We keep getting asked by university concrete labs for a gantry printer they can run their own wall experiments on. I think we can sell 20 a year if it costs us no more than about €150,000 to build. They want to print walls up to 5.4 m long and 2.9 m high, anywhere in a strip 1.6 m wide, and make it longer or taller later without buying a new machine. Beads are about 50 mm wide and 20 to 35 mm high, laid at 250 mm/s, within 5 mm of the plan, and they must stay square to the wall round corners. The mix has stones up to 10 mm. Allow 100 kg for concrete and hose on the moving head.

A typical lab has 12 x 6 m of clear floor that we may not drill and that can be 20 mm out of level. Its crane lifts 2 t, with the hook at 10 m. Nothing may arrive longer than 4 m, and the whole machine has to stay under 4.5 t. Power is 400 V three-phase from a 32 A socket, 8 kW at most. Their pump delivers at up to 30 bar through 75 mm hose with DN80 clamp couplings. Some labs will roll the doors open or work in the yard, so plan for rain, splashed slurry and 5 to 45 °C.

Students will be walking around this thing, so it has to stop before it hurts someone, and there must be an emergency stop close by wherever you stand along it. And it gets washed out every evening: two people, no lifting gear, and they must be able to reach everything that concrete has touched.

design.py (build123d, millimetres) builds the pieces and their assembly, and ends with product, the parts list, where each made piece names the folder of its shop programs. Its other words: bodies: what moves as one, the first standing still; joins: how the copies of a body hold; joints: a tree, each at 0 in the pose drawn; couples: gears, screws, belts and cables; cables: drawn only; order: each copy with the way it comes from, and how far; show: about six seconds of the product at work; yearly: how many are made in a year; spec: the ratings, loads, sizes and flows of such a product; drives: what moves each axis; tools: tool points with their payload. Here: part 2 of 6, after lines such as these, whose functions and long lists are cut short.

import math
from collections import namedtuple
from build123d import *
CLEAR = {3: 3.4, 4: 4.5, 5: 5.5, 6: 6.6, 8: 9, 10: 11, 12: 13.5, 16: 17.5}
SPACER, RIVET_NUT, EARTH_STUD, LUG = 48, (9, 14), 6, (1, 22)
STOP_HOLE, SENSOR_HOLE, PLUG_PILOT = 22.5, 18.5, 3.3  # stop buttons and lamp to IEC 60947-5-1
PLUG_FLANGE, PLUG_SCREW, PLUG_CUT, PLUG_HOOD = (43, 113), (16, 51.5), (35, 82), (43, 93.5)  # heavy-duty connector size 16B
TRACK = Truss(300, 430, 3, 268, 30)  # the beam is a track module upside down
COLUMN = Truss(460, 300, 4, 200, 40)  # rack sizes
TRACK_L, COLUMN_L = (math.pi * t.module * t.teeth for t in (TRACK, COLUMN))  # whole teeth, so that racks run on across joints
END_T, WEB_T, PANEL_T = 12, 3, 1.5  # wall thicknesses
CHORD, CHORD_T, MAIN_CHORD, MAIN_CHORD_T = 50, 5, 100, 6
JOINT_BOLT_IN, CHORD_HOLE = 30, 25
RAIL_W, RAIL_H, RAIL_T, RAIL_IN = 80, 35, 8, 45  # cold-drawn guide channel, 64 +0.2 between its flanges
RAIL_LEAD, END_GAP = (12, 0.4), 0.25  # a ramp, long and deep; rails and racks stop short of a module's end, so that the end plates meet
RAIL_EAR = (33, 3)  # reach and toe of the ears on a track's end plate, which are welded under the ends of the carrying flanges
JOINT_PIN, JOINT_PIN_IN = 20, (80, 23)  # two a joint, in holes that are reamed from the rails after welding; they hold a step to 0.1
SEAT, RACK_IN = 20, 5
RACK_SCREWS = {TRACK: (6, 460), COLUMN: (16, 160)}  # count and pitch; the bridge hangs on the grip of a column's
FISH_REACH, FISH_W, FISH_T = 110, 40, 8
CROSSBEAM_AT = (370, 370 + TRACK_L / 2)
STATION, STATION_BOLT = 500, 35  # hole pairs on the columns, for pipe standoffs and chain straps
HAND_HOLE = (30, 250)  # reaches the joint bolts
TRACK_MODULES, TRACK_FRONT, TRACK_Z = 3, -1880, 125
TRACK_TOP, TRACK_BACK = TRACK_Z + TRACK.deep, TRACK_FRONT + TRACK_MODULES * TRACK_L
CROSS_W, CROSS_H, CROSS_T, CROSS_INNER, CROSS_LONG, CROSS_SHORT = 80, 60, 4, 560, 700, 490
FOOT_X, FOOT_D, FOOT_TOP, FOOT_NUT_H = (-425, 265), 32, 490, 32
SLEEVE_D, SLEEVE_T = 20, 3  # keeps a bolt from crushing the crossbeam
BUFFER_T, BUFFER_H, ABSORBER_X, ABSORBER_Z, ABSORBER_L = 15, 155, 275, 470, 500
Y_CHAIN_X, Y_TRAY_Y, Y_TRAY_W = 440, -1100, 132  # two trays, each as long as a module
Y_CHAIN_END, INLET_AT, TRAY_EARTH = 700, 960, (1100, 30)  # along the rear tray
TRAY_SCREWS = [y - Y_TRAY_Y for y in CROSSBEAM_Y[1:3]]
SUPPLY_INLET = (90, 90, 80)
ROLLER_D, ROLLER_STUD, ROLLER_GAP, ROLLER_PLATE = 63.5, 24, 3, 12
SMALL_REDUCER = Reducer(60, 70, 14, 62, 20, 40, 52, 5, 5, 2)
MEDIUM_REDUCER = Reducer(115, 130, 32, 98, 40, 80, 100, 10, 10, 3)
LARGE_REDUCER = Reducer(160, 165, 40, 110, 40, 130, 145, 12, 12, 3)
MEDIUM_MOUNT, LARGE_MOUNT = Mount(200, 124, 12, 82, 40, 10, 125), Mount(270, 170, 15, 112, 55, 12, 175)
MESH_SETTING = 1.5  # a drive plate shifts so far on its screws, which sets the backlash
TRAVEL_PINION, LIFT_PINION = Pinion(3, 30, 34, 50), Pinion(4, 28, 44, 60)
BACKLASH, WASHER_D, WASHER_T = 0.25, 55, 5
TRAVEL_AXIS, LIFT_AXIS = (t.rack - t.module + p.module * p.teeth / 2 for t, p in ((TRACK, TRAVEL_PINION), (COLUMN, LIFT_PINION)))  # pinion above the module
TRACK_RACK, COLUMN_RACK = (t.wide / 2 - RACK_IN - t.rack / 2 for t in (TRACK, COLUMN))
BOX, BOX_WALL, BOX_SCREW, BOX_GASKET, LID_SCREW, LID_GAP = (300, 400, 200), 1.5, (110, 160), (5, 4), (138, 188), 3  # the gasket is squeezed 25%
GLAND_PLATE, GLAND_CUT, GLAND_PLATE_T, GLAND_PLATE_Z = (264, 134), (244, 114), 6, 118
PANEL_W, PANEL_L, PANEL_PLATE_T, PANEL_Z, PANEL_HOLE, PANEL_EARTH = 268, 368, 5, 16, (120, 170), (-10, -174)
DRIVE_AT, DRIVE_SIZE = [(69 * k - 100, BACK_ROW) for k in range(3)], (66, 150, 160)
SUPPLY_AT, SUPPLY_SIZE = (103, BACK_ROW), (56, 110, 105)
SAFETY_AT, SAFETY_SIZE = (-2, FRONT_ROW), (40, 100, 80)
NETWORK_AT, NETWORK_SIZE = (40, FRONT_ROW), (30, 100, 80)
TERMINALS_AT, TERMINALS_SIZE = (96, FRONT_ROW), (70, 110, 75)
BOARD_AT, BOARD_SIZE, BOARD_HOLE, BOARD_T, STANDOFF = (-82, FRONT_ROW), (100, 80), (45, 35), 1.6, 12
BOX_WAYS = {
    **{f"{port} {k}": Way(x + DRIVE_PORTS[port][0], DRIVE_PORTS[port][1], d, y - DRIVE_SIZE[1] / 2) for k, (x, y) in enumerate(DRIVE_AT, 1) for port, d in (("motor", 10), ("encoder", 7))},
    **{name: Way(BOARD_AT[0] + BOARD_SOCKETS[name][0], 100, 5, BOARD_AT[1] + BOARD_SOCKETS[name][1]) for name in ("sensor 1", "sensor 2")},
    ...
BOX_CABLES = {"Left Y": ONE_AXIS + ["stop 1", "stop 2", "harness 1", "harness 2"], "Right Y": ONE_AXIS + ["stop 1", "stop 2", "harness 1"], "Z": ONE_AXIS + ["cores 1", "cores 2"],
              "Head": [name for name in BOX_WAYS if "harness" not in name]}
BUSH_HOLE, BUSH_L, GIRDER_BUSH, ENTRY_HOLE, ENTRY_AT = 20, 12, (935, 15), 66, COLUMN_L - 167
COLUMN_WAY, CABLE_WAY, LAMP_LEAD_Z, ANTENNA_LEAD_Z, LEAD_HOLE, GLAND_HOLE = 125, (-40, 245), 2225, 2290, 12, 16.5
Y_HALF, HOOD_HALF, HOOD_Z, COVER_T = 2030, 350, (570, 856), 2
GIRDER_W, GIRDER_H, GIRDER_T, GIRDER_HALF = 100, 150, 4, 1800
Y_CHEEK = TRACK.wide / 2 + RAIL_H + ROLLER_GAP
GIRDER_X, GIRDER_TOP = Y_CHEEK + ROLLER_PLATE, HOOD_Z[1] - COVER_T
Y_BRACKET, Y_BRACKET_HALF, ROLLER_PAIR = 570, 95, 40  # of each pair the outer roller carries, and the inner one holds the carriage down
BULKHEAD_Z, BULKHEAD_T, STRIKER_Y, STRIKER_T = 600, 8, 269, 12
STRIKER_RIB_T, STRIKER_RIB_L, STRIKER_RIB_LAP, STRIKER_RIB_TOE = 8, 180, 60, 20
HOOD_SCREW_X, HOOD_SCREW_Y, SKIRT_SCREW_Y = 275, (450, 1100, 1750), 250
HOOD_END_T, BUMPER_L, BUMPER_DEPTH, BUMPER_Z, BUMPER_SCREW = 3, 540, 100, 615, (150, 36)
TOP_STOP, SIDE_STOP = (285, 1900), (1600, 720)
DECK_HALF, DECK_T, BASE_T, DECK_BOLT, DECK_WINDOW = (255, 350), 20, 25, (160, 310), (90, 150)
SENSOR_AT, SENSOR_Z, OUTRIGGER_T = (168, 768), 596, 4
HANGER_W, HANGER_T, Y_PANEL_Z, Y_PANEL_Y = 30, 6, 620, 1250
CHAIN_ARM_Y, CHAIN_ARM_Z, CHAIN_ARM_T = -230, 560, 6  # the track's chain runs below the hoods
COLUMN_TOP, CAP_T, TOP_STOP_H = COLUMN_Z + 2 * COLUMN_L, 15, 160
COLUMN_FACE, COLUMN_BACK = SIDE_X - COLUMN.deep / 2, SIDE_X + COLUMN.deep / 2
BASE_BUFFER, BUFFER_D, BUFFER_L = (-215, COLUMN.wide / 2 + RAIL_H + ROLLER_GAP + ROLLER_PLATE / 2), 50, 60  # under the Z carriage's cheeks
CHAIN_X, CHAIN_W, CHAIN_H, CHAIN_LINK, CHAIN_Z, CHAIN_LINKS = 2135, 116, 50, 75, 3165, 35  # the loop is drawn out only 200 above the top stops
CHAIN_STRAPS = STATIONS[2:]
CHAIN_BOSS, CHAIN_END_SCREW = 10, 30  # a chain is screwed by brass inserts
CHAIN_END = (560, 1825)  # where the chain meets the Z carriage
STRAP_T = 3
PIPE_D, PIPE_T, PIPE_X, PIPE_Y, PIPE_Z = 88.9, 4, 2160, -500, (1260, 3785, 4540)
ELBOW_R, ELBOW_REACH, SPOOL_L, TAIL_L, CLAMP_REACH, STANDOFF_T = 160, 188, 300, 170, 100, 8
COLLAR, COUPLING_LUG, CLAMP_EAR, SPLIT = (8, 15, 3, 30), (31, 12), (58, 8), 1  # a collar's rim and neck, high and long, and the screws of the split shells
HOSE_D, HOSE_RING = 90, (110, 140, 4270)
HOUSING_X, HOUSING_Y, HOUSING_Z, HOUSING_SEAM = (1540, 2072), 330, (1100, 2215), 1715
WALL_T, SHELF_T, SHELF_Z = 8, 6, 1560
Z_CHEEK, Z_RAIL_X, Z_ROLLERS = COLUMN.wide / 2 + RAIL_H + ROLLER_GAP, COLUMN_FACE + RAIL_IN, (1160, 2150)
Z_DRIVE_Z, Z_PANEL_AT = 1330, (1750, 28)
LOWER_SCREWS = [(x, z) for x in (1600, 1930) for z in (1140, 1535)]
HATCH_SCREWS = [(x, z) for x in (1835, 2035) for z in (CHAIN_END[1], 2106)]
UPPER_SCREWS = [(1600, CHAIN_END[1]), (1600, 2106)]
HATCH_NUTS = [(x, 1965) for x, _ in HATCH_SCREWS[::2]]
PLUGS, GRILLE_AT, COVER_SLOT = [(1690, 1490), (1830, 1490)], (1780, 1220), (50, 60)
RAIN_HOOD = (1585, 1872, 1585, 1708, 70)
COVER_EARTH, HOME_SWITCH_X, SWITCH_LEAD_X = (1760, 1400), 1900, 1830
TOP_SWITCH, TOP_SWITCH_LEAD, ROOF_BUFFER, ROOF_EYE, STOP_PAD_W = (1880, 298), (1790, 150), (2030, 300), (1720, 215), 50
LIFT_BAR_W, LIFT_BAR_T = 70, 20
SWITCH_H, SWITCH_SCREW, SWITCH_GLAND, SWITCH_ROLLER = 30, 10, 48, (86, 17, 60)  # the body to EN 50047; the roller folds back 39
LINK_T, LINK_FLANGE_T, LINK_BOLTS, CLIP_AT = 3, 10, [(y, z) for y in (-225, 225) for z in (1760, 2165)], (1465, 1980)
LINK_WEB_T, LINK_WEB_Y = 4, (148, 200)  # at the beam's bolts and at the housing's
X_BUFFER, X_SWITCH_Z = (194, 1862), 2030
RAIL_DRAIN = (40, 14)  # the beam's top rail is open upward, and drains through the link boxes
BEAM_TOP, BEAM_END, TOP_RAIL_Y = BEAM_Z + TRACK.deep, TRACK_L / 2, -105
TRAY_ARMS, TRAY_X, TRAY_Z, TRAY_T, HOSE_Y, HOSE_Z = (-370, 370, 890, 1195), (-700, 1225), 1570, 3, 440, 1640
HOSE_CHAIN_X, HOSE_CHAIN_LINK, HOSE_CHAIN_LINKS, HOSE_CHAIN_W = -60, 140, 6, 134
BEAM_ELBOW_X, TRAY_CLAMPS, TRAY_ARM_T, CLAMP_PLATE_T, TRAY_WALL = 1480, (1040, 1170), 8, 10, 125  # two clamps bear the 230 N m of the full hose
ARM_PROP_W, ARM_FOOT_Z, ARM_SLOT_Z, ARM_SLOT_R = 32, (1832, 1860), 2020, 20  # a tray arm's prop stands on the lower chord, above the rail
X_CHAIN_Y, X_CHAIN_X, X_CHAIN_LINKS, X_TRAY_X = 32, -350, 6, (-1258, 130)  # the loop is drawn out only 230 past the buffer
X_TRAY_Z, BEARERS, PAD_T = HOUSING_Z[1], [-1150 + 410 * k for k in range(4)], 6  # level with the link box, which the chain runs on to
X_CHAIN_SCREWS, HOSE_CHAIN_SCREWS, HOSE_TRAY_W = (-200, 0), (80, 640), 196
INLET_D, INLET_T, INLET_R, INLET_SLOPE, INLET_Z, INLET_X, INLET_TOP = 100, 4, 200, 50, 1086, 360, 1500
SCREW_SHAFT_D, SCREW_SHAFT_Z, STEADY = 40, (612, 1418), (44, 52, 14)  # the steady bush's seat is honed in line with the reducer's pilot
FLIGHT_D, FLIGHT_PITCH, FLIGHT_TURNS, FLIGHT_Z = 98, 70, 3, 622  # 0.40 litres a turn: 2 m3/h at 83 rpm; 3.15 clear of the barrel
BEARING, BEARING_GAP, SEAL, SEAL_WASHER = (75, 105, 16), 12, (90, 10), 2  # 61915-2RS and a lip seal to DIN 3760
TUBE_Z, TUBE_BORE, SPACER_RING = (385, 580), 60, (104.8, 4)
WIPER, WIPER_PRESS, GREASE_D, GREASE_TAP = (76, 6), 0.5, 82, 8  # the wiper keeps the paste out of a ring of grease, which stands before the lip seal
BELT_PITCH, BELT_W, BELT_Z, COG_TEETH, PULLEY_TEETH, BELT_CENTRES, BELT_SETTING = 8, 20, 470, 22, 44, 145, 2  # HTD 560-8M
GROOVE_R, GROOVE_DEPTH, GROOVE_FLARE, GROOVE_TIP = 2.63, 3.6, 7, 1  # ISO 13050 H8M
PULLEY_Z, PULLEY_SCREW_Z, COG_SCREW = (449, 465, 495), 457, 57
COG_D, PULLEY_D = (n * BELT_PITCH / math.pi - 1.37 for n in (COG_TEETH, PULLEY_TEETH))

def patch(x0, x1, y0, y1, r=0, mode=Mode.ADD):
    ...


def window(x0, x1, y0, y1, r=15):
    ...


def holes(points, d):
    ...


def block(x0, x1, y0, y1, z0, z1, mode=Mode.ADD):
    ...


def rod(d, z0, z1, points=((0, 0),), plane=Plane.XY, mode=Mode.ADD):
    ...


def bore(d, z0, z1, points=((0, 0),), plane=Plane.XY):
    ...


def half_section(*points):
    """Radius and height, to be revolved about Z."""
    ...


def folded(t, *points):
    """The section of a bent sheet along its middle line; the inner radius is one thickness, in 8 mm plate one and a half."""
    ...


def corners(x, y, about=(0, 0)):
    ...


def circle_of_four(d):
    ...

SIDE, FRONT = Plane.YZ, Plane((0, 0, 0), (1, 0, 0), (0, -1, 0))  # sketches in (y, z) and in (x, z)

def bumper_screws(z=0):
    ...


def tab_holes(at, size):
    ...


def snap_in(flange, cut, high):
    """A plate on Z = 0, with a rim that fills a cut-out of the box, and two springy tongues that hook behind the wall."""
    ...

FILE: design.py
def gland_plate(box):
    """Only the membranes that are used are pierced."""
    with BuildPart() as part:
        add(snap_in(GLAND_PLATE, GLAND_CUT, GLAND_PLATE_T))
        for x, z, d, _ in (BOX_WAYS[name] for name in BOX_CABLES[box]):
            bore(d + 0.2, 0, GLAND_PLATE_T, [(x, z - GLAND_PLATE_Z)])
    return part.part


def make_left_y_gland_plate():
    return gland_plate("Left Y")


def make_right_y_gland_plate():
    return gland_plate("Right Y")


def make_z_gland_plate():
    return gland_plate("Z")


def make_head_gland_plate():
    return gland_plate("Head")


def energy_chain(links, pitch, w, h, screws):
    """The run that lies still, from X = 0, on Z = 0."""
    length, bar = links * pitch, min(h / 8, 12)
    with BuildPart() as part:
        with BuildSketch(FRONT):
            patch(0, length, 0, h)
            with Locations(*[(k * pitch, h) for k in range(1, links)]):
                Polygon((-pitch / 8, 0), (pitch / 8, 0), (0, -h / 3), align=None, mode=Mode.SUBTRACT)
        extrude(amount=w / 2, both=True)
        block(0, length, 9 - w / 2, w / 2 - 9, bar, h - bar, Mode.SUBTRACT)
        with Locations(*[(k * pitch, 0, h - bar / 2) for k in range(links + 1)]):
            Box(0.55 * pitch, w - 18, bar, mode=Mode.SUBTRACT)
        for x, top in screws:
            low = (h - CHAIN_BOSS) * top
            block(x - 15, x + 15, -w / 2, w / 2, low, low + CHAIN_BOSS)
            bore(6, h * top - bar - CHAIN_BOSS, h * top + bar + CHAIN_BOSS, [(x, 0)])
    return part.part


def chain_end(pitch, w, h):
    """The last link, which takes the cables' strain; the chain comes in at X = 0."""
    with BuildPart() as part:
        with BuildSketch(FRONT) as cheek:
            patch(0, pitch, 0, h)
            fillet(cheek.vertices().group_by(Axis.X)[-1].sort_by(Axis.Y)[-1], h / 4)
        extrude(amount=w / 2, both=True)
        block(0, pitch, 9 - w / 2, w / 2 - 9, CHAIN_BOSS, h - min(h / 8, 12), Mode.SUBTRACT)
        block(pitch / 2, pitch, 9 - w / 2, w / 2 - 9, CHAIN_BOSS, h, Mode.SUBTRACT)
        bore(6, 0, CHAIN_BOSS, chain_end_screws(pitch))
    return part.part


def chain_end_screws(pitch):
    return [(pitch / 2, side * CHAIN_END_SCREW) for side in (-1, 1)]


def make_chain_end():
    return chain_end(CHAIN_LINK, CHAIN_W, CHAIN_H)


def make_hose_chain_end():
    return chain_end(HOSE_CHAIN_LINK, HOSE_CHAIN_W, HOSE_CHAIN_W)


def make_column_chain():
    length = CHAIN_LINKS * CHAIN_LINK
    with BuildPart() as part:
        add(energy_chain(CHAIN_LINKS, CHAIN_LINK, CHAIN_W, CHAIN_H, [(z - CHAIN_Z, 1) for z in CHAIN_STRAPS]))
        block(length - 2 * CHAIN_LINK, length, 9 - CHAIN_W / 2, CHAIN_W / 2 - 9, 0, CHAIN_H / 2, Mode.SUBTRACT)  # the harness comes in from the column here
    return part.part


def make_beam_chain():
    return energy_chain(X_CHAIN_LINKS, CHAIN_LINK, CHAIN_W, CHAIN_H, [(x - X_CHAIN_X, 0) for x in X_CHAIN_SCREWS])


def make_hose_chain():
    return energy_chain(HOSE_CHAIN_LINKS, HOSE_CHAIN_LINK, HOSE_CHAIN_W, HOSE_CHAIN_W, [(x - HOSE_CHAIN_X, 0) for x in HOSE_CHAIN_SCREWS])


def collar(d):
    """The end of a pipe, which lies along +Z; the coupling grips behind its rim."""
    rim, rim_l, neck, neck_l = COLLAR
    with BuildPart() as part:
        revolve(half_section((d / 2, 0), (d / 2 + rim - 1, 0), (d / 2 + rim, 1), (d / 2 + rim, rim_l), (d / 2 + neck, rim_l), (d / 2 + neck, neck_l), (d / 2, neck_l)), Axis.Z)
    return part.part


def make_pipe_collar():
    return collar(PIPE_D)


def make_inlet_collar():
    return collar(INLET_D)


def make_pipe_elbow():
    """From the origin along +Z, ending along +X."""
    with BuildPart() as part:
        with BuildLine(Plane.XZ):
            FilletPolyline((0, 0), (0, ELBOW_REACH), (ELBOW_REACH, ELBOW_REACH), radius=ELBOW_R)
        with BuildSketch():
            Circle(PIPE_D / 2)
            Circle(PIPE_D / 2 - PIPE_T, mode=Mode.SUBTRACT)
        sweep()
        rim, rim_l, neck, _ = COLLAR
        for end in (Plane.XY, Plane((ELBOW_REACH, 0, ELBOW_REACH), z_dir=(-1, 0, 0))):
            with BuildPart(mode=Mode.PRIVATE) as cast_on:
                rod(PIPE_D + 2 * rim, 0, rim_l, plane=end)
                rod(PIPE_D + 2 * neck, 0, 25, plane=end)
                bore(PIPE_D - 2, 0, 25, plane=end)
            add(cast_on.part)
    return part.part


def coupling_shell(d):
    """One of two like halves."""
    (rim, rim_l, neck, _), (reach, t), r = COLLAR, COUPLING_LUG, d / 2
    half = [(r + rim + 4, 8), (r + rim, 8), (r + rim, rim_l + 0.2), (r + neck + 0.5, rim_l + 0.2), (r + neck + 0.5, 22), (r + 12, 22), (r + 18, 12)]
    with BuildPart() as part:
        block(-r - reach - 11, r + reach + 11, 0, t + SPLIT / 2, -12, 12)
        bore(d + 32, -12, 12)
        revolve(half_section(*half, *[(x, -z) for x, z in half[::-1]]), Axis.Z)
        block(-2 * d, 2 * d, -d, SPLIT / 2, -d, d, Mode.SUBTRACT)
        bore(CLEAR[10], -d, 0, coupling_bolts(d), FRONT)
    return part.part


def coupling_bolts(d):
    return [(side * (d / 2 + COUPLING_LUG[0]), 0) for side in (-1, 1)]


def coupling_gasket(d):
    """4.8 thick in a room of 4."""
    r = d / 2 + COLLAR[0]
    with BuildPart() as part:
        revolve(half_section((r - 0.4, -8), (r + 0.6, -8), (r + 4.4, -2), (r + 4.4, 2), (r + 0.6, 8), (r - 0.4, 8)), Axis.Z)
    return part.part


def make_pipe_coupling_shell():
    return coupling_shell(PIPE_D)


def make_inlet_coupling_shell():
    return coupling_shell(INLET_D)


def make_pipe_gasket():
    return coupling_gasket(PIPE_D)


def make_inlet_gasket():
    return coupling_gasket(INLET_D)


def hose_tail(d):
    rim, rim_l, neck, neck_l = COLLAR
    with BuildPart() as part:
        revolve(half_section((37.5, 0), (d / 2 + rim - 1, 0), (d / 2 + rim, 1), (d / 2 + rim, rim_l), (d / 2 + neck, rim_l), (d / 2 + neck, neck_l), (50, neck_l + 4), (50, TAIL_L),
                             (HOSE_D / 2 + 1, TAIL_L), (HOSE_D / 2 + 1, TAIL_L - 30), (37.5, TAIL_L - 30)), Axis.Z)
    return part.part


def make_hose_tail():
    return hose_tail(PIPE_D)


def make_inlet_hose_tail():
    return hose_tail(INLET_D)


def clamp_half(hole):
    y, t = CLAMP_EAR
    with BuildPart() as part:
        rod(PIPE_D + 12, -15, 15)
        block(0, t + SPLIT / 2, -y - 7.5, y + 7.5, -15, 15)
        bore(PIPE_D, -15, 15)
        block(-PIPE_D, SPLIT / 2, -PIPE_D, PIPE_D, -15, 15, Mode.SUBTRACT)
        bore(hole, 0, 2 * t, [(-y, 0), (y, 0)], SIDE)
    return part.part


def make_pipe_clamp():
    with BuildPart() as part:
        add(clamp_half(6))
        rod(28, PIPE_D / 2 + 1, CLAMP_REACH, plane=SIDE)
        bore(12, CLAMP_REACH - 30, CLAMP_REACH, plane=SIDE)
    return part.part


def make_pipe_clamp_strap():
    return clamp_half(CLEAR[6])


def ring(inner, outer, h):
    with BuildPart() as part:
        rod(outer, 0, h)
        chamfer(part.edges().filter_by(GeomType.CIRCLE), 0.6)
        bore(inner, 0, h)
    return part.part


def make_nozzle_bearing_inner_ring():
    with BuildPart() as part:
        rod(BEARING[0] + 10, 0, BEARING[2])
        rod(BEARING[0] + 18, 4, BEARING[2] - 4)
        bore(BEARING[0], 0, BEARING[2])
    return part.part


def make_nozzle_bearing_outer_ring():
    with BuildPart() as part:
        add(ring(BEARING[0] + 10.4, BEARING[1], BEARING[2]))
        bore(BEARING[0] + 18.04, 3.98, BEARING[2] - 3.98)
    return part.part


def make_lip_seal():
    """Its rubber jacket is 0.3 over its seat."""
    with BuildPart() as part:
        revolve(half_section((BEARING[0] / 2 + 1, 0), (SEAL[0] / 2 + 0.15, 0), (SEAL[0] / 2 + 0.15, SEAL[1]), (SEAL[0] / 2 - 2, SEAL[1]), (SEAL[0] / 2 - 2, 2), (BEARING[0] / 2 + 2.5, 2),
                             (BEARING[0] / 2 + 2, 8), (BEARING[0] / 2, 7), (BEARING[0] / 2, 6)), Axis.Z)
    return part.part


def make_wiper():
    """Its lip lies on the tube's end, flush with the bore; fresh grease lifts it and drives the paste back out."""
    r, (d, h) = TUBE_BORE / 2, WIPER
    with BuildPart() as part:
        revolve(half_section((r, 0), (r + 1.5, 0), (r + 3.5, 2), (d / 2 + 0.1, 2), (d / 2 + 0.1, h), (r, h)), Axis.Z)
    return part.part


def make_steady_bush():
    d, rim, length = STEADY
    r = SCREW_SHAFT_D / 2 + 0.05
    with BuildPart() as part:
        revolve(half_section((r, 2), (rim / 2, 2), (rim / 2, 0), (d / 2 + 0.02, 0), (d / 2 + 0.02, 3 - length), (d / 2 - 0.5, 2 - length), (r + 0.8, 2 - length), (r, 2.8 - length)), Axis.Z)
    return part.part


def pulley_teeth(d, teeth):
    """Round-bottomed grooves that flare outward, between rounded tips."""
    centre, flare = d / 2 - GROOVE_DEPTH + GROOVE_R, math.radians(GROOVE_FLARE)
    x, y = centre - GROOVE_R * math.sin(flare), GROOVE_R * math.cos(flare)
    far = (x + 5 * math.cos(flare), y + 5 * math.sin(flare))
    with BuildSketch() as groove:
        with BuildLine():
            ThreePointArc((x, y), (centre - GROOVE_R, 0), (x, -y))
            Polyline((x, -y), (far[0], -far[1]), far, (x, y))
        make_face()
    with BuildSketch() as section:
        Circle(d / 2)
        with PolarLocations(0, teeth):
            add(groove.sketch, mode=Mode.SUBTRACT)
        fillet([v for v in section.vertices() if math.hypot(v.X, v.Y) > d / 2 - 0.01], GROOVE_TIP)
    return section.sketch


def make_cog():
    r = SMALL_REDUCER
    with BuildPart() as part:
        extrude(Plane.XY.offset(r.nose + 2) * pulley_teeth(COG_D, COG_TEETH), 28)
        rod(COG_D + 8, r.nose, r.nose + 2)
        rod(COG_D + 8, r.nose + 30, r.nose + 32)
        rod(36, r.nose + 32, r.shaft_l + 2)
        bore(r.shaft, r.nose, r.shaft_l + 2)
        block(0, r.shaft / 2 + r.key_h + 0.3, -r.key / 2, r.key / 2, r.nose, r.shaft_l + 2, Mode.SUBTRACT)
        bore(5, -18, 0, [(0, COG_SCREW)], SIDE)
    return part.part


def make_toothed_belt():
    """The belt's back; its teeth are left out"""
    lean = math.asin((PULLEY_D - COG_D) / 2 / BELT_CENTRES)
    with BuildPart() as part:
        with BuildSketch():
            for grow, mode in ((2.6, Mode.ADD), (0.02, Mode.SUBTRACT)):
                wheels = [(0, PULLEY_D / 2 + grow), (-BELT_CENTRES, COG_D / 2 + grow)]
                big, small = [[(side * r * math.cos(lean), y - r * math.sin(lean)) for side in (-1, 1)] for y, r in wheels]
                with BuildLine():
                    ThreePointArc(big[0], (0, wheels[0][1]), big[1])
                    Line(big[1], small[1])
                    ThreePointArc(small[1], (0, wheels[1][0] - wheels[1][1]), small[0])
                    Line(small[0], big[0])
                make_face(mode=mode)
        extrude(amount=BELT_W)
    return part.part


def make_screw_flight():
    with BuildPart() as part:
        with BuildLine():
            Helix(FLIGHT_PITCH, FLIGHT_PITCH * FLIGHT_TURNS, FLIGHT_D / 4)
        with BuildSketch(Plane.XZ):
            patch(SCREW_SHAFT_D / 2 + 0.1, FLIGHT_D / 2, 0, 6)
        sweep(is_frenet=True)
    return part.part


def make_camera():
    with BuildPart() as part:
        revolve(half_section((0, 0), (44, 0), (44, 22), (38, 42), (27, 42), (27, 36), (20, 54), (10, 60), (0, 60)), Axis.Z)
        bore(6, 0, 16)
    return part.part


# ======== Truss modules
def length_of(t):
    return TRACK_L if t is TRACK else COLUMN_L


def joint_bolts(t):
    return corners(t.wide / 2 - JOINT_BOLT_IN, t.deep / 2 - JOINT_BOLT_IN, (0, t.deep / 2))


def joint_pins(t):
    return [(side * (t.wide / 2 - JOINT_PIN_IN[0]), t.deep - JOINT_PIN_IN[1]) for side in (-1, 1)]


def rack_screws(t):
    count, pitch = RACK_SCREWS[t]
    return [length_of(t) / 2 + (k - (count - 1) / 2) * pitch for k in range(count)]


def both_ends(t, distances):
    return sorted(x for d in distances for x in (d, length_of(t) - d))


def angle(t, high, wall, side_holes=(), back_holes=()):
    with BuildPart() as part:
        with BuildSketch(SIDE.offset(END_T)):
            patch(0, CHORD, 0, wall)
            patch(0, wall, 0, high)
        extrude(amount=length_of(t) - 2 * END_T)
        if side_holes:
            bore(CLEAR[12], -wall, 0, [(x, CHORD_HOLE) for x in both_ends(t, side_holes)], FRONT)
        if back_holes:
            bore(CLEAR[12], 0, wall, [(x, CHORD_HOLE) for x in both_ends(t, back_holes)])
    return part.part


def make_track_main_chord():
    return angle(TRACK, MAIN_CHORD, MAIN_CHORD_T)


def make_track_light_chord():
    return angle(TRACK, CHORD, CHORD_T, [FISH_REACH], CROSSBEAM_AT)


def make_column_main_chord():
    return angle(COLUMN, MAIN_CHORD, MAIN_CHORD_T)


def make_column_light_chord():
    return angle(COLUMN, CHORD, CHORD_T, [FISH_REACH, STATION - STATION_BOLT, STATION + STATION_BOLT])


def end_plate(t, top):
    half, low = t.wide / 2 - 45, 45
    slope = math.degrees(math.atan2(top - low, 2 * half))
    with BuildPart() as part:
        with BuildSketch() as face:
            patch(-t.wide / 2, t.wide / 2, 0, t.deep, 3)
            window(-half, half, low, top, 0)
            with Locations((0, (low + top) / 2)):
                for turn in (slope, -slope):
                    Rectangle(math.hypot(2 * half, top - low), 40, rotation=turn)
            fillet([v for w in face.face().inner_wires() for v in w.vertices()], 6)
            if t is TRACK:
                (reach, toe), under = RAIL_EAR, t.deep - RAIL_IN - RAIL_W / 2
                ear = [(0, under - reach), (toe, under - reach), (reach, under - toe), (reach, under), (0, under)]
                for side in (-1, 1):
                    Polygon(*[(side * (t.wide / 2 + y), z) for y, z in ear][::side], align=None)
            holes(joint_bolts(t), CLEAR[16])
            holes(joint_pins(t), JOINT_PIN)
            if t is COLUMN:
                holes([(0, t.deep / 2)], 16)  # takes the eyebolt, by which the crane lifts a module or a column
        extrude(amount=END_T)
    return part.part


def make_track_end_plate():
    return end_plate(TRACK, TRACK.deep - BUFFER_H)


def make_column_end_plate():
    return end_plate(COLUMN, COLUMN.deep - 45)


def lattice(t, width, openings, hand_holes):
    """A Warren web, cut from one sheet and welded between two chords"""
    length, high, start = length_of(t), width / 2 - 16, HAND_HOLE[1] if hand_holes else END_T
    pitch = (length - 2 * start) / (openings + 1)
    half = pitch - 26 * math.hypot(pitch, 2 * high) / (2 * high)
    with BuildSketch() as bay:
        Polygon((-half, -high), (half, -high), (0, high), align=None)
        fillet(bay.vertices(), 8)
    with BuildPart() as part:
        with BuildSketch():
            patch(END_T, length - END_T, -width / 2, width / 2)
            with Locations(*[Pos(start + (k + 1) * pitch, 0) * Rot(0, 0, 180 * (k % 2)) for k in range(openings)]):
                add(bay.sketch, mode=Mode.SUBTRACT)
            if hand_holes:
                window(*HAND_HOLE, -high, high)
                window(length - HAND_HOLE[0], length - HAND_HOLE[1], -high, high)
        extrude(amount=WEB_T)
    return part.part


def make_track_side_lattice():
    return lattice(TRACK, TRACK.deep - CHORD - MAIN_CHORD, 9, False)


def make_track_cross_lattice():
    return lattice(TRACK, TRACK.wide - 2 * CHORD, 9, True)


def make_column_side_lattice():
    return lattice(COLUMN, COLUMN.deep - CHORD - MAIN_CHORD, 15, False)


def make_column_back_lattice():
    return lattice(COLUMN, COLUMN.wide - 2 * CHORD, 7, True)


def flat_plate(x0, x1, y0, y1, t, r=0):
    with BuildPart() as part:
        with BuildSketch():
            patch(x0, x1, y0, y1, r)
        extrude(amount=t)
    return part.part


def make_track_panel():
    return flat_plate(2, TRACK_L - 2, CHORD - 3, TRACK.deep - 125, PANEL_T, 2)


def make_beam_panel():
    return flat_plate(2, TRACK_L - 2, 12, TRACK.deep - 120, PANEL_T, 2)


def make_column_panel():
    return flat_plate(2, COLUMN_L - 2, CHORD - 3, COLUMN.deep - MAIN_CHORD + 4, PANEL_T, 2)


def make_column_entry_panel():
    """Lets the harness out of the column, into the top of its chain"""
    with BuildPart() as part:
        add(make_column_panel())
        bore(ENTRY_HOLE, 0, PANEL_T, [(ENTRY_AT, COLUMN_BACK - CHAIN_X)])
    return part.part


def make_column_face():
    return flat_plate(END_T, COLUMN_L - END_T, CHORD - COLUMN.wide / 2, COLUMN.wide / 2 - CHORD, COVER_T)


def rail(t):
    """Its flanges lead the rollers in at both ends."""
    gap, (long, deep) = RAIL_W / 2 - RAIL_T, RAIL_LEAD
    with BuildPart() as part:
        with BuildSketch(SIDE.offset(END_GAP)):
            patch(-RAIL_W / 2, RAIL_W / 2, 0, RAIL_H)
            window(-gap, gap, RAIL_T, RAIL_H, 0)
        extrude(amount=length_of(t) - 2 * END_GAP)
        with BuildSketch(Plane.XY.offset(RAIL_T)):
            with Locations(Pos(END_GAP, 0), Pos(length_of(t) - END_GAP, 0) * Rot(0, 0, 180)):
                Polygon((0, -gap - deep), (long, -gap), (long, gap), (0, gap + deep), align=None)
        extrude(amount=RAIL_H, mode=Mode.SUBTRACT)
    return part.part


def make_track_rail():
    return rail(TRACK)


def make_column_rail():
    return rail(COLUMN)


def rack_seat(t):
    with BuildPart() as part:
        block(END_T, length_of(t) - END_T, -SEAT / 2, SEAT / 2, 0, SEAT)
        bore(8, -SEAT / 2, SEAT / 2, [(x, SEAT / 2) for x in rack_screws(t)], FRONT)
    return part.part


def make_track_rack_seat():
    return rack_seat(TRACK)


def make_column_rack_seat():
    return rack_seat(COLUMN)


def rack(t):
    """Both ends lie in the middle of a gap. It shifts 0.5 on its screws, and is set to the next with a gauge."""
    pitch, line, slope, end = math.pi * t.module, t.rack - t.module, math.tan(math.radians(20)), length_of(t) - END_GAP
    flank = [(pitch / 4 - 1.25 * t.module * slope, line - 1.25 * t.module), (pitch / 4 + t.module * slope, t.rack)]
    tooth = flank + [(pitch - x, z) for x, z in flank[::-1]]
    with BuildPart() as part:
        with BuildSketch(FRONT):
            Polygon((END_GAP, 0), (END_GAP, flank[0][1]), *[(k * pitch + x, z) for k in range(t.teeth) for x, z in tooth], (end, flank[0][1]), (end, 0), align=None)
            holes([(x, SEAT / 2) for x in rack_screws(t)], CLEAR[8])
        extrude(amount=t.rack / 2, both=True)
    return part.part


def make_track_rack():
    return rack(TRACK)


def make_column_rack():
    return rack(COLUMN)


def make_fishplate():
    with BuildPart() as part:
        with BuildSketch():
            RectangleRounded(2 * FISH_REACH + 60, FISH_W, 6)
            holes([(-FISH_REACH, 0), (FISH_REACH, 0)], CLEAR[12])
        extrude(amount=FISH_T)
    return part.part


# ======== Tracks
def box_tube(w, h, wall, x0, x1):
    with BuildPart() as part:
        with BuildSketch(SIDE.offset(x0)):
            RectangleRounded(w, h, 2 * wall)
            RectangleRounded(w - 2 * wall, h - 2 * wall, wall, mode=Mode.SUBTRACT)
        extrude(amount=x1 - x0)
    return part.part


def crossbeam_bolts():
    return [(side * (TRACK.wide / 2 - CHORD_HOLE), 0) for side in (-1, 1)]


def make_crossbeam_sleeve():
    return pipe(SLEEVE_D, SLEEVE_T, CROSS_H - CROSS_T)


def crossbeam(outer):
    with BuildPart() as part:
        add(box_tube(CROSS_W, CROSS_H, CROSS_T, -CROSS_INNER, outer))
        bore(FOOT_D + 1, -CROSS_H, CROSS_H, [(x, 0) for x in FOOT_X])
        bore(CLEAR[12], 0, CROSS_H, crossbeam_bolts())
        bore(SLEEVE_D + 0.5, -CROSS_H, 0, crossbeam_bolts())
        if outer == CROSS_SHORT:
            bore(RIVET_NUT[0], 0, CROSS_H, [(Y_CHAIN_X, 0)])
    return part.part


def make_long_crossbeam():
    return crossbeam(CROSS_LONG)


def make_short_crossbeam():
    return crossbeam(CROSS_SHORT)


def make_buffer_plate():
    with BuildPart() as part:
        with BuildSketch():
            patch(-ABSORBER_X - 50, TRACK.wide / 2, TRACK_TOP - BUFFER_H, TRACK_TOP, 6)
            holes([(x, TRACK_Z + z) for x, z in joint_bolts(TRACK)[1::2]] + [(-ABSORBER_X, ABSORBER_Z)], CLEAR[16])
        extrude(amount=BUFFER_T)
    return part.part


def tray(x0, x1, w, front, back, t):
    with BuildPart() as part:
        extrude(SIDE.offset(x0) * folded(t, ((t - w) / 2, front), ((t - w) / 2, t / 2), ((w - t) / 2, t / 2), ((w - t) / 2, back)), x1 - x0, dir=(1, 0, 0))
    return part.part


def make_track_chain_tray():
    with BuildPart() as part:
        add(tray(0, TRACK_L - 4, Y_TRAY_W, 60, 60, TRAY_T))
        bore(CLEAR[6], 0, TRAY_T, [(x, 0) for x in TRAY_SCREWS] + [(Y_CHAIN_END + x, y) for x, y in chain_end_screws(CHAIN_LINK)])
        bore(CLEAR[5], 0, TRAY_T, [(y, x) for x, y in tab_holes((0, INLET_AT), SUPPLY_INLET)])
        bore(EARTH_STUD, 0, TRAY_T, [TRAY_EARTH])
    return part.part


# ======== Drives
def pinion(p, r):
    pitch_r, end = p.module * p.teeth / 2, r.shaft_l + 1
    base, root, tip = pitch_r * math.cos(math.radians(20)), pitch_r - 1.25 * p.module, pitch_r + p.module
    involute = lambda radius: math.tan(a := math.acos(min(base / radius, 1))) - a
    half = lambda radius: (math.pi * p.module - 2 * BACKLASH) / (4 * pitch_r) + involute(pitch_r) - involute(radius)
    at = lambda radius, a: (radius * math.cos(a), radius * math.sin(a))
    foot = half(base) + 0.12 * p.module / root
    radii, step = [base + (tip - base) * (k / 5) ** 1.5 for k in range(6)], 2 * math.pi / p.teeth
    with BuildPart() as part:
        with BuildSketch(Plane.XY.offset(end - p.width)):
            with BuildLine():
                for a in (k * step for k in range(p.teeth)):
                    for side in (-1, 1):
                        Line(at(root, a + side * foot), at(base, a + side * half(base)))
                        Spline(*[at(radius, a + side * half(radius)) for radius in radii])
                    ThreePointArc(at(tip, a - half(tip)), at(tip, a), at(tip, a + half(tip)))
                    ThreePointArc(at(root, a + foot), at(root, a + step / 2), at(root, a + step - foot))
            make_face()
        extrude(amount=p.width)
        rod(p.hub, r.nose, end - p.width)
        revolve(half_section((0, r.nose), (r.shaft / 2 + 1, r.nose), (r.shaft / 2, r.nose + 1), (r.shaft / 2, end), (0, end)), Axis.Z, mode=Mode.SUBTRACT)
        block(0, r.shaft / 2 + r.key_h + 0.3, -r.key / 2, r.key / 2, r.nose, end, Mode.SUBTRACT)
    return part.part


def make_travel_pinion():
    return pinion(TRAVEL_PINION, MEDIUM_REDUCER)


def make_lift_pinion():
    return pinion(LIFT_PINION, LARGE_REDUCER)


def make_pinion_washer():
    with BuildPart() as part:
        rod(WASHER_D, 0, WASHER_T)
        bore(CLEAR[12], 0, WASHER_T)
    return part.part


def drive_plate(m, r):
    with BuildPart() as part:
        with BuildSketch():
            RectangleRounded(m.long, m.wide, 12)
            holes([(0, 0)], r.pilot)  # H7 for the reducer's pilot
            holes(circle_of_four(r.circle), CLEAR[r.screw])
            holes(corners(m.hole_x, m.hole_y), m.screw + 2 * MESH_SETTING)
        extrude(amount=m.t)
    return part.part


def make_medium_drive_plate():
    return drive_plate(MEDIUM_MOUNT, MEDIUM_REDUCER)


def make_large_drive_plate():
    return drive_plate(LARGE_MOUNT, LARGE_REDUCER)


def panel_units(count, network):
    return [("Servo drive", DRIVE_AT[:count], DRIVE_SIZE), ("Power supply", [SUPPLY_AT], SUPPLY_SIZE), ("Terminal strip", [TERMINALS_AT], TERMINALS_SIZE),
            ("Safety module", [SAFETY_AT], SAFETY_SIZE)] + [("Network switch", [NETWORK_AT], NETWORK_SIZE)] * network


def make_drive_panel():
    with BuildPart() as part:
        with BuildSketch():
            RectangleRounded(PANEL_W, PANEL_L, 16)
            holes(corners(*PANEL_HOLE), CLEAR[6])
            holes([h for _, spots, size in panel_units(len(DRIVE_AT), True) for spot in spots for h in tab_holes(spot, size)], 5)
            holes(corners(*BOARD_HOLE, BOARD_AT), 4.2)
            holes([PANEL_EARTH], EARTH_STUD)
        extrude(amount=PANEL_PLATE_T)
    return part.part

def make_carriage_board():
    with BuildPart() as part:
        with BuildSketch():
            RectangleRounded(*BOARD_SIZE, 3)
            holes(corners(*BOARD_HOLE), 3.2)
        extrude(amount=BOARD_T)
    return part.part


# ======== Y carriage
def girder_screws():
    return [(end * y, HOOD_SCREW_X - GIRDER_X - GIRDER_W / 2) for y in (*HOOD_SCREW_Y, SKIRT_SCREW_Y) for end in (-1, 1)]


def girder_bushes():
    return [(end * GIRDER_BUSH[0], GIRDER_BUSH[1]) for end in (-1, 1)]


def make_girder():
    with BuildPart() as part:
        add(box_tube(GIRDER_W, GIRDER_H, GIRDER_T, -GIRDER_HALF, GIRDER_HALF))
        bore(RIVET_NUT[0], 0, GIRDER_H, girder_screws())
        bore(BUSH_HOLE, 0, GIRDER_W, girder_bushes(), FRONT)
    return part.part


def make_roller_bracket():
    half, foot = Y_BRACKET_HALF, ROLLER_PAIR + 42
    with BuildPart() as part:
        with BuildSketch() as face:
            Polygon((-half, GIRDER_TOP - 20), (-half, 580), (-foot, 468), (foot, 468), (half, 580), (half, GIRDER_TOP - 20), align=None)
            fillet(face.vertices(), 10)
            holes([(side * ROLLER_PAIR, TRACK_TOP - RAIL_IN) for side in (-1, 1)], ROLLER_STUD)
        extrude(amount=ROLLER_PLATE)
    return part.part


def make_roller_bulkhead():
    with BuildPart() as part:
        with BuildSketch():
            patch(-Y_CHEEK, Y_CHEEK, BULKHEAD_Z - 5, GIRDER_TOP - 30)
            window(-125, 125, 650, 775, 25)
        extrude(amount=BULKHEAD_T)
    return part.part


def make_striker_bulkhead():
    under, ear = GIRDER_TOP - GIRDER_H, ABSORBER_X + 35
    inner = [(GIRDER_X, GIRDER_TOP), (GIRDER_X, under), (ear, under), (ear, ABSORBER_Z - 35), (ear - 72, ABSORBER_Z - 35), (ear - 72, BULKHEAD_Z - 30), (ear - 102, BULKHEAD_Z)]
    with BuildPart() as part:
        with BuildSketch():
            Polygon(*[(-x, z) for x, z in inner], (GIRDER_X, BULKHEAD_Z), (GIRDER_X, GIRDER_TOP), align=None)
            window(-45, 140, 665, 805, 25)
        extrude(amount=STRIKER_T)
    return part.part


def make_striker_rib():
    """Backs the ear that meets a shock absorber, and leads the blow into the girder's side wall"""
    under, low = GIRDER_TOP - GIRDER_H, ABSORBER_Z - STRIKER_RIB_TOE
    with BuildPart() as part:
        with BuildSketch():
            Polygon((0, low), (STRIKER_RIB_TOE, low), (STRIKER_RIB_L, under), (STRIKER_RIB_L, under + STRIKER_RIB_LAP), (0, under + STRIKER_RIB_LAP), align=None)
        extrude(amount=STRIKER_RIB_T / 2, both=True)
    return part.part


def make_y_drive_web():
    m, axis = MEDIUM_MOUNT, TRACK_TOP + TRAVEL_AXIS
    with BuildPart() as part:
        with BuildSketch():
            patch(STRIKER_T - STRIKER_Y, STRIKER_Y - STRIKER_T, axis - m.wide / 2, 780)
            holes([(0, axis)], m.window)
            window(-55, 55, axis - m.wide, axis, 0)
            holes(corners(m.hole_x, m.hole_y, (0, axis)), m.screw)
        extrude(amount=ROLLER_PLATE)
    return part.part


def make_panel_hanger():
    x, low = GIRDER_X - HANGER_T / 2, Y_PANEL_Z - HANGER_T / 2
    with BuildPart() as part:
        extrude(FRONT.offset(HANGER_W / 2) * folded(HANGER_T, (-x, GIRDER_TOP - 80), (-x, low), (x, low), (x, GIRDER_TOP - 80)), HANGER_W, dir=(0, 1, 0))
        bore(CLEAR[6], Y_PANEL_Z - HANGER_T, Y_PANEL_Z, [(side * BOX_SCREW[0], 0) for side in (-1, 1)])
    return part.part


def make_sensor_outrigger():
    with BuildPart() as part:
        with BuildSketch():
            patch(-20, 20, Y_BRACKET + BULKHEAD_T / 2 - SENSOR_AT[1], 20)
            holes([(0, 0)], SENSOR_HOLE)
        extrude(amount=OUTRIGGER_T)
    return part.part


def deck_plate(t, bolt):
    with BuildPart() as part:
        with BuildSketch():
            RectangleRounded(2 * DECK_HALF[0], 2 * DECK_HALF[1], 25)
            window(-DECK_WINDOW[0], DECK_WINDOW[0], -DECK_WINDOW[1], DECK_WINDOW[1], 30)
            holes(corners(*DECK_BOLT), bolt)
        extrude(amount=t)
    return part.part


def make_deck():
    return deck_plate(DECK_T, 16)


def column_bolts():
    return [(z - COLUMN.deep / 2, y) for y, z in joint_bolts(COLUMN)]


def make_base_plate():
    with BuildPart() as part:
        add(deck_plate(BASE_T, CLEAR[16]))
        bore(16, 0, BASE_T, column_bolts())
        bore(10, 0, BASE_T, [(BASE_BUFFER[0], end * BASE_BUFFER[1]) for end in (-1, 1)])
    return part.part


def hood_stops(end, count):
    return [(side * TOP_STOP[0], end * TOP_STOP[1]) for side in (-1, 1)[:count]]


def hood(end, stops):
    """Its side stop is on -X, the side toward the work."""
    x, low, top, inner = HOOD_HALF - COVER_T / 2, HOOD_Z[0], HOOD_Z[1] - COVER_T / 2, DECK_HALF[1] + 2
    with BuildPart() as part:
        extrude(FRONT.offset(-end * inner) * folded(COVER_T, (-x, low), (-x, top), (x, top), (x, low)), Y_HALF - HOOD_END_T - inner, dir=(0, end, 0))
        bore(CLEAR[6], GIRDER_TOP, HOOD_Z[1], [(side * HOOD_SCREW_X, end * y) for side in (-1, 1) for y in HOOD_SCREW_Y])
        bore(STOP_HOLE, GIRDER_TOP, HOOD_Z[1], hood_stops(end, stops))
        bore(STOP_HOLE, -HOOD_HALF, 0, [(end * SIDE_STOP[0], SIDE_STOP[1])], SIDE)
    return part.part


def make_right_front_hood():
    return hood(-1, 2)


def make_right_rear_hood():
    return hood(1, 1)


def make_left_front_hood():
    return hood(1, 2)


def make_left_rear_hood():
    return hood(-1, 1)


def make_hood_end():
    with BuildPart() as part:
        with BuildSketch():
            patch(-HOOD_HALF, HOOD_HALF, *HOOD_Z, 2 * COVER_T)
            window(-240, 240, HOOD_Z[0] - 20, BUMPER_Z - 20, 8)
            holes(bumper_screws(BUMPER_Z), CLEAR[6])
            holes([(0, BUMPER_Z)], LEAD_HOLE)
        extrude(amount=HOOD_END_T)
    return part.part


def make_skirt():
    x, top = HOOD_HALF - COVER_T / 2, HOOD_Z[1] - COVER_T / 2
    with BuildPart() as part:
        extrude(FRONT.offset(DECK_HALF[1]) * folded(COVER_T, (DECK_HALF[0] + 8, top), (x, top), (x, HOOD_Z[0])), 2 * DECK_HALF[1], dir=(0, 1, 0))
        bore(CLEAR[6], GIRDER_TOP, HOOD_Z[1], [(HOOD_SCREW_X, end * SKIRT_SCREW_Y) for end in (-1, 1)])
    return part.part


def make_track_chain_arm():
    t, x, z = CHAIN_ARM_T, GIRDER_X + GIRDER_W + CHAIN_ARM_T / 2, CHAIN_ARM_Z - CHAIN_ARM_T / 2
    with BuildPart() as part:
        extrude(FRONT.offset(50 - CHAIN_ARM_Y) * folded(t, (x, GIRDER_TOP - 60), (x, z), (Y_CHAIN_X + 60, z)), 100, dir=(0, 1, 0))
        bore(CLEAR[6], CHAIN_ARM_Z - t, CHAIN_ARM_Z, [(Y_CHAIN_X + side * CHAIN_END_SCREW, CHAIN_ARM_Y) for side in (-1, 1)])
    return part.part


# ======== Columns and pipe
def make_top_cap():
    with BuildPart() as part:
        with BuildSketch():
            RectangleRounded(COLUMN.deep + 20, 2 * (Z_CHEEK + ROLLER_PLATE + 12), 12)
            holes(column_bolts() + [(0, 0)], CLEAR[16])
        extrude(amount=CAP_T)
    return part.part


def make_top_stop():
    return flat_plate(-55, 55, -TOP_STOP_H, 0, ROLLER_PLATE)


def make_stop_pad():
    """Meets the upper limit switch, and 9 later the buffer on the housing's roof."""
    return flat_plate(-55, 55, -STOP_PAD_W / 2, STOP_PAD_W / 2, ROLLER_PLATE)


def make_pipe_standoff():
    t, x, y = STANDOFF_T, PIPE_X + CLAMP_REACH + STANDOFF_T / 2, -COLUMN.wide / 2 - STANDOFF_T / 2
    with BuildPart() as part:
        extrude(Plane.XY.offset(-55) * folded(t, (COLUMN_BACK - CHORD + 4, y), (x, y), (x, PIPE_Y - 35)), 110, dir=(0, 0, 1))
        bore(CLEAR[12], -y - t, -y + t, [(COLUMN_BACK - CHORD_HOLE, end * STATION_BOLT) for end in (-1, 1)], FRONT)
        bore(CLEAR[12], x - t, x + t, [(PIPE_Y, 0)], SIDE)
    return part.part


def make_chain_strap():
    t, foot, top = STRAP_T, COLUMN.wide / 2 + STRAP_T / 2, COLUMN.wide / 2 + PANEL_T + CHAIN_H + STRAP_T / 2
    with BuildPart() as part:
        extrude(Plane.XY.offset(-55) * folded(t, (COLUMN_BACK, foot), (COLUMN_BACK - CHORD + 3, foot), (COLUMN_BACK - CHORD + 3, top), (CHAIN_X - 30, top)), 110, dir=(0, 0, 1))
        bore(CLEAR[12], -foot - t, -foot + t, [(COLUMN_BACK - CHORD_HOLE, end * STATION_BOLT) for end in (-1, 1)], FRONT)
        bore(CLEAR[6], -top - t, -top + t, [(CHAIN_X, 0)], FRONT)
    return part.part


def pipe(d, wall, length):
    with BuildPart() as part:
        rod(d, 0, length)
        bore(d - 2 * wall, 0, length)
    return part.part


def make_lower_riser():
    return pipe(PIPE_D, PIPE_T, PIPE_Z[1] - PIPE_Z[0])


def make_upper_riser():
    return pipe(PIPE_D, PIPE_T, PIPE_Z[2] - PIPE_Z[1])


def make_pipe_spool():
    return pipe(PIPE_D, PIPE_T, SPOOL_L)


def make_hose_arm():
    root, tip, top = -PIPE_D / 2, HOSE_RING[0] / 2 - 2 * ELBOW_REACH, HOSE_RING[2]
    with BuildPart() as part:
        with BuildSketch():
            Polygon((root, 3950), (root, 4200), (tip + 30, 4215), (tip + 30, top), (tip, top), (tip, 4090), (tip + 30, 4090), align=None)
            Polygon((root - 35, 4025), (root - 35, 4150), (tip + 50, 4160), (tip + 50, 4135), align=None, mode=Mode.SUBTRACT)
        extrude(amount=8)
    return part.part


def make_hose_ring():
    """Keeps the hose's swing off its coupling."""
    return pipe(HOSE_RING[1], (HOSE_RING[1] - HOSE_RING[0]) / 2, 8)


# ======== Z carriage and link box
def make_housing_wall():
    with BuildPart() as part:
        with BuildSketch():
            patch(3 - HOUSING_Y, HOUSING_Y - 3, *HOUSING_Z, 2)
            window(-170, 170, 1810, 2120, 30)
            holes(LINK_BOLTS, CLEAR[16])
            with Locations(*[(y, 1290 + 40 * k) for y in (-70, 70) for k in range(6)]):
                SlotOverall(90, 11, mode=Mode.SUBTRACT)  # vents
        extrude(amount=WALL_T)
    return part.part


def make_z_cheek():
    inner = HOUSING_X[0] + WALL_T
    with BuildPart() as part:
        with BuildSketch():
            patch(inner, HOUSING_X[1] - 8, HOUSING_Z[0] + SHELF_T, HOUSING_Z[1] - SHELF_T)
            window(1625, COLUMN_FACE - 2, 1185, 1475)
            window(inner + 24, COLUMN_FACE - 12, 1595, 1795)
            window(1625, COLUMN_FACE - 12, 1855, 2075, 30)
            holes([(Z_RAIL_X, z) for z in Z_ROLLERS], ROLLER_STUD)
            holes(LOWER_SCREWS + UPPER_SCREWS + HATCH_SCREWS, 6)
        extrude(amount=ROLLER_PLATE)
    return part.part


def round_column(x1, half):
    """The outline of a level plate in the Z carriage, which passes the column and its rack."""
    patch(HOUSING_X[0] + WALL_T, x1, -half, half)
    window(COLUMN_FACE - 8, x1, -Z_CHEEK, Z_CHEEK, 0)
    window(COLUMN_FACE - COLUMN.rack - 10, x1, COLUMN_RACK - 50, Z_CHEEK - 20, 0)


def roof_places(x, y):
    return [(x, end * y) for end in (-1, 1)]


def housing_plate():
    with BuildPart() as part:
        with BuildSketch():
            round_column(HOUSING_X[1] - 5, HOUSING_Y - 3)
        extrude(amount=SHELF_T)
    return part.part


def make_housing_roof():
    with BuildPart() as part:
        add(housing_plate())
        bore(4, 0, SHELF_T, [(TOP_SWITCH[0], TOP_SWITCH[1] + side * SWITCH_SCREW) for side in (-1, 1)])
        bore(GLAND_HOLE, 0, SHELF_T, [TOP_SWITCH_LEAD])
        bore(10, 0, SHELF_T, roof_places(*ROOF_BUFFER))
        bore(CLEAR[16], 0, SHELF_T, roof_places(*ROOF_EYE))  # the crane lifts the bridge by four load rings
    return part.part


def make_lifting_bar():
    """Lies under the roof from cheek to cheek, and leads the pull of two load rings into them"""
    with BuildPart() as part:
        with BuildSketch():
            Rectangle(LIFT_BAR_W, 2 * Z_CHEEK)
            holes(roof_places(0, ROOF_EYE[1]), 16)
        extrude(amount=LIFT_BAR_T)
    return part.part


def make_housing_floor():
    with BuildPart() as part:
        add(housing_plate())
        bore(4, 0, SHELF_T, [(HOME_SWITCH_X + side * SWITCH_SCREW, 0) for side in (-1, 1)])
        bore(GLAND_HOLE, 0, SHELF_T, [(SWITCH_LEAD_X, 0)])
    return part.part


def make_housing_shelf():
    with BuildPart() as part:
        with BuildSketch():
            round_column(COLUMN_FACE - 8, Z_CHEEK)
            window(1605, 1895, -250, -175)
            window(1665, 1835, -100, 100, 30)
            holes(corners(*BOX_SCREW, Z_PANEL_AT), CLEAR[6])
        extrude(amount=SHELF_T)
    return part.part


def make_z_drive_web():
    m, axis = LARGE_MOUNT, COLUMN_FACE - LIFT_AXIS
    with BuildPart() as part:
        with BuildSketch():
            patch(HOUSING_X[0] + WALL_T, COLUMN_FACE - 8, HOUSING_Z[0] + SHELF_T, SHELF_Z)
            holes([(axis, Z_DRIVE_Z)], m.window)
            window(axis, COLUMN_FACE, Z_DRIVE_Z - 70, Z_DRIVE_Z + 70, 0)
            window(1595, 1735, 1170, 1500, 30)
            holes(corners(m.hole_y, m.hole_x, (axis, Z_DRIVE_Z)), m.screw)
        extrude(amount=ROLLER_PLATE)
    return part.part


def housing_cover(end, z0, z1, screws):
    x, y = HOUSING_X[1] - COVER_T / 2, end * (HOUSING_Y - COVER_T / 2)
    with BuildPart() as part:
        extrude(Plane.XY.offset(z0) * folded(COVER_T, (HOUSING_X[0], y), (x, y), (x, end * (Z_CHEEK + 2))), z1 - z0, dir=(0, 0, 1))
        bore(CLEAR[6], -HOUSING_Y, HOUSING_Y, screws, FRONT)
    return part.part


def plug_cutouts(plane, points, depth):
    with Locations(*[plane.location * Pos(u, v) for u, v in points]):
        Box(*PLUG_CUT, 2 * depth, mode=Mode.SUBTRACT)
    bore(PLUG_PILOT, -depth, depth, [hole for point in points for hole in corners(*PLUG_SCREW, point)], plane)


def lower_housing_cover(end):
    with BuildPart() as part:
        add(housing_cover(end, HOUSING_Z[0], HOUSING_SEAM - 2, LOWER_SCREWS))
        plug_cutouts(FRONT, PLUGS, HOUSING_Y)
        bore(EARTH_STUD, -HOUSING_Y, HOUSING_Y, [COVER_EARTH], FRONT)
        with BuildSketch(FRONT):
            with Locations(*[(x, z + COVER_SLOT[0]) for x, z in LOWER_SCREWS[::2]]):
                SlotOverall(COVER_SLOT[1], 8, rotation=90)
            if end > 0:
                with Locations(*[(GRILLE_AT[0], GRILLE_AT[1] + 18 * k) for k in range(-3, 4)]):
                    SlotOverall(150, 8)  # vents
        extrude(amount=HOUSING_Y, both=True, mode=Mode.SUBTRACT)
    return part.part


def make_lower_chain_cover():
    return lower_housing_cover(1)


def make_lower_hatch_cover():
    return lower_housing_cover(-1)


def make_upper_chain_cover():
    return housing_cover(1, HOUSING_SEAM + 2, HOUSING_Z[1], UPPER_SCREWS + HATCH_SCREWS)


def make_upper_hatch_cover():
    (x0, z0), (x1, z1) = HATCH_SCREWS[0], HATCH_SCREWS[-1]
    with BuildPart() as part:
        add(housing_cover(-1, HOUSING_SEAM + 2, HOUSING_Z[1], UPPER_SCREWS + HATCH_SCREWS))
        block(x0 + 20, x1 - 20, -HOUSING_Y, 0, z0 - 60, z1 + 30, Mode.SUBTRACT)
        bore(RIVET_NUT[0], 0, HOUSING_Y, HATCH_NUTS, FRONT)
    return part.part


def make_hatch():
    with BuildPart() as part:
        with BuildSketch():
            patch(1805, 2060, 1730, 2165, 8)
            holes(HATCH_SCREWS + HATCH_NUTS, CLEAR[6])
        extrude(amount=COVER_T)
    return part.part


def make_rain_hood():
    x0, x1, z0, z1, out = RAIN_HOOD
    with BuildPart() as part:
        extrude(SIDE.offset((x0 - x1) / 2) * folded(COVER_T, (0, z1 - 4), (out, z1 - 4), (out, z0)), x1 - x0, dir=(1, 0, 0))
    return part.part


def make_column_chain_arm():
    t, y, x, far = STANDOFF_T, HOUSING_Y + STANDOFF_T / 2, CHAIN_X - CHAIN_W / 2 - 2 * STANDOFF_T, CHAIN_END[0] + (CHAIN_H + STANDOFF_T) / 2
    with BuildPart() as part:
        extrude(Plane.XY.offset(CHAIN_END[1] - 35) * folded(t, (HATCH_SCREWS[0][0] - 25, y), (x, y), (x, far), (CHAIN_X + CHAIN_W / 2, far)), 70, dir=(0, 0, 1))
        bore(CLEAR[6], -y - t, -y + t, HATCH_SCREWS[::2], FRONT)
        bore(CLEAR[6], -far - t, -far + t, [(CHAIN_X + side * CHAIN_END_SCREW, CHAIN_END[1]) for side in (-1, 1)], FRONT)
    return part.part


def link_flange():
    half = HOUSING_Y - LINK_T
    patch(-half, half, HOUSING_SEAM, HOUSING_Z[1] - LINK_T, LINK_T + 1)


def beam_bolts():
    return [(y, BEAM_TOP - z) for y, z in joint_bolts(TRACK)]


def x_switch_y(side):
    """Brings the switch's roller in line with the head's rear cheek."""
    return side * X_BUFFER[0] + SWITCH_ROLLER[1]


def make_beam_flange():
    with BuildPart() as part:
        with BuildSketch():
            link_flange()
            window(-95, 95, 1830, 2110, 25)
            holes(beam_bolts(), CLEAR[16])
            with Locations(*[(end * TOP_RAIL_Y, BEAM_TOP + RAIL_T + RAIL_DRAIN[1] / 2 - 2) for end in (-1, 1)]):
                SlotOverall(*RAIL_DRAIN, mode=Mode.SUBTRACT)
            holes([(end * X_BUFFER[0], X_BUFFER[1]) for end in (-1, 1)], 10)
            holes([(x_switch_y(end) + k * SWITCH_SCREW, X_SWITCH_Z) for end in (-1, 1) for k in (-1, 1)], 4)
        extrude(amount=LINK_FLANGE_T)
    return part.part


def make_housing_flange():
    with BuildPart() as part:
        with BuildSketch():
            link_flange()
            window(-180, 180, 1790, 2135, 30)
            holes(LINK_BOLTS, CLEAR[16])
        extrude(amount=LINK_FLANGE_T)
    return part.part


def link_web_slant():
    """The angle of a web in plan, and its length between the flanges."""
    room = HOUSING_X[0] - BEAM_END - 2 * LINK_FLANGE_T
    slant = math.atan2(LINK_WEB_Y[1] - LINK_WEB_Y[0], room)
    return math.degrees(slant), (room - LINK_WEB_T * math.sin(slant)) / math.cos(slant)


def make_link_web():
    """Leads the corner's moment from the beam's bolts to the housing's: 120 MPa in the flanges if one lift lets go"""
    half = link_web_slant()[1] / 2
    return flat_plate(-half, half, HOUSING_SEAM, HOUSING_Z[1] - LINK_T, LINK_WEB_T)


def make_link_shell():
    y, top = HOUSING_Y - LINK_T / 2, HOUSING_Z[1] - LINK_T / 2
    with BuildPart() as part:
        extrude(SIDE.offset(BEAM_END) * folded(LINK_T, (-y, HOUSING_SEAM), (-y, top), (y, top), (y, HOUSING_SEAM)), HOUSING_X[0] - BEAM_END, dir=(1, 0, 0))
        bore(RIVET_NUT[0], -HOUSING_Y, HOUSING_Y, [CLIP_AT], FRONT)
    return part.part


# ======== Beam
def make_tray_arm():
    """Hooks over the beam's upper rear chord and is propped on the lower one. The head's rear cheek passes between the prop and the leg that carries the tray."""
    face, leg, (toe, heel) = TRACK.wide / 2, HOSE_Y - CLAMP_REACH - TRAY_T, ARM_FOOT_Z
    back, prop = face + PANEL_T + 0.5, face + ARM_PROP_W
    with BuildPart() as part:
        with BuildSketch() as outline:
            Polygon((back - 47, BEAM_TOP), (back - 47, X_TRAY_Z), (leg - 40, X_TRAY_Z), (leg, BEAM_TOP), (leg, TRAY_Z), (HOSE_Y + 90, TRAY_Z), (HOSE_Y + 90, TRAY_Z - 25),
                    (leg, TRAY_Z - 60), (leg - 75, TRAY_Z - 60), (leg - 75, ARM_SLOT_Z), (prop, ARM_SLOT_Z), (prop, heel), (prop - 12, toe), (face, toe), (face, heel), (back, heel),
                    (back, BEAM_TOP), align=None)
            fillet([v for v in outline.vertices() if abs(v.Y - ARM_SLOT_Z) < 1], ARM_SLOT_R)
        extrude(amount=TRAY_ARM_T)
    return part.part


def make_hose_tray():
    with BuildPart() as part:
        add(tray(*TRAY_X, HOSE_TRAY_W, TRAY_WALL, 50, TRAY_T))
        bore(CLEAR[6], 0, TRAY_T, [(x, CLAMP_REACH + TRAY_T - HOSE_TRAY_W / 2) for x in HOSE_CHAIN_SCREWS])
        bore(CLEAR[12], 0, HOSE_TRAY_W, [(x, HOSE_Z - TRAY_Z) for x in TRAY_CLAMPS], FRONT)
    return part.part


def make_clamp_plate():
    """Backs the tray's wall between the last two arms"""
    with BuildPart() as part:
        with BuildSketch():
            patch(TRAY_ARMS[-2] + TRAY_ARM_T / 2, TRAY_ARMS[-1] - TRAY_ARM_T / 2, TRAY_Z + 2 * TRAY_T, TRAY_Z + TRAY_WALL)
            holes([(x, HOSE_Z) for x in TRAY_CLAMPS], CLEAR[12])
        extrude(amount=CLAMP_PLATE_T)
    return part.part


def make_beam_chain_tray():
    with BuildPart() as part:
        add(tray(*X_TRAY_X, CHAIN_W + 16, 25, 25, TRAY_T))
        bore(CLEAR[6], 0, TRAY_T, [(x, 0) for x in X_CHAIN_SCREWS])
    return part.part


def make_tray_bearer():
    """Its post keeps the fixed cables beside the tray."""
    front, back = X_CHAIN_Y - CHAIN_W / 2, TRACK.wide / 2
    with BuildPart() as part:
        with BuildSketch():
            Polygon((front, BEAM_TOP), (back, BEAM_TOP), (back, X_TRAY_Z + 25), (back - 10, X_TRAY_Z + 25), (back - 10, X_TRAY_Z), (front, X_TRAY_Z), align=None)
        extrude(amount=8)
    return part.part
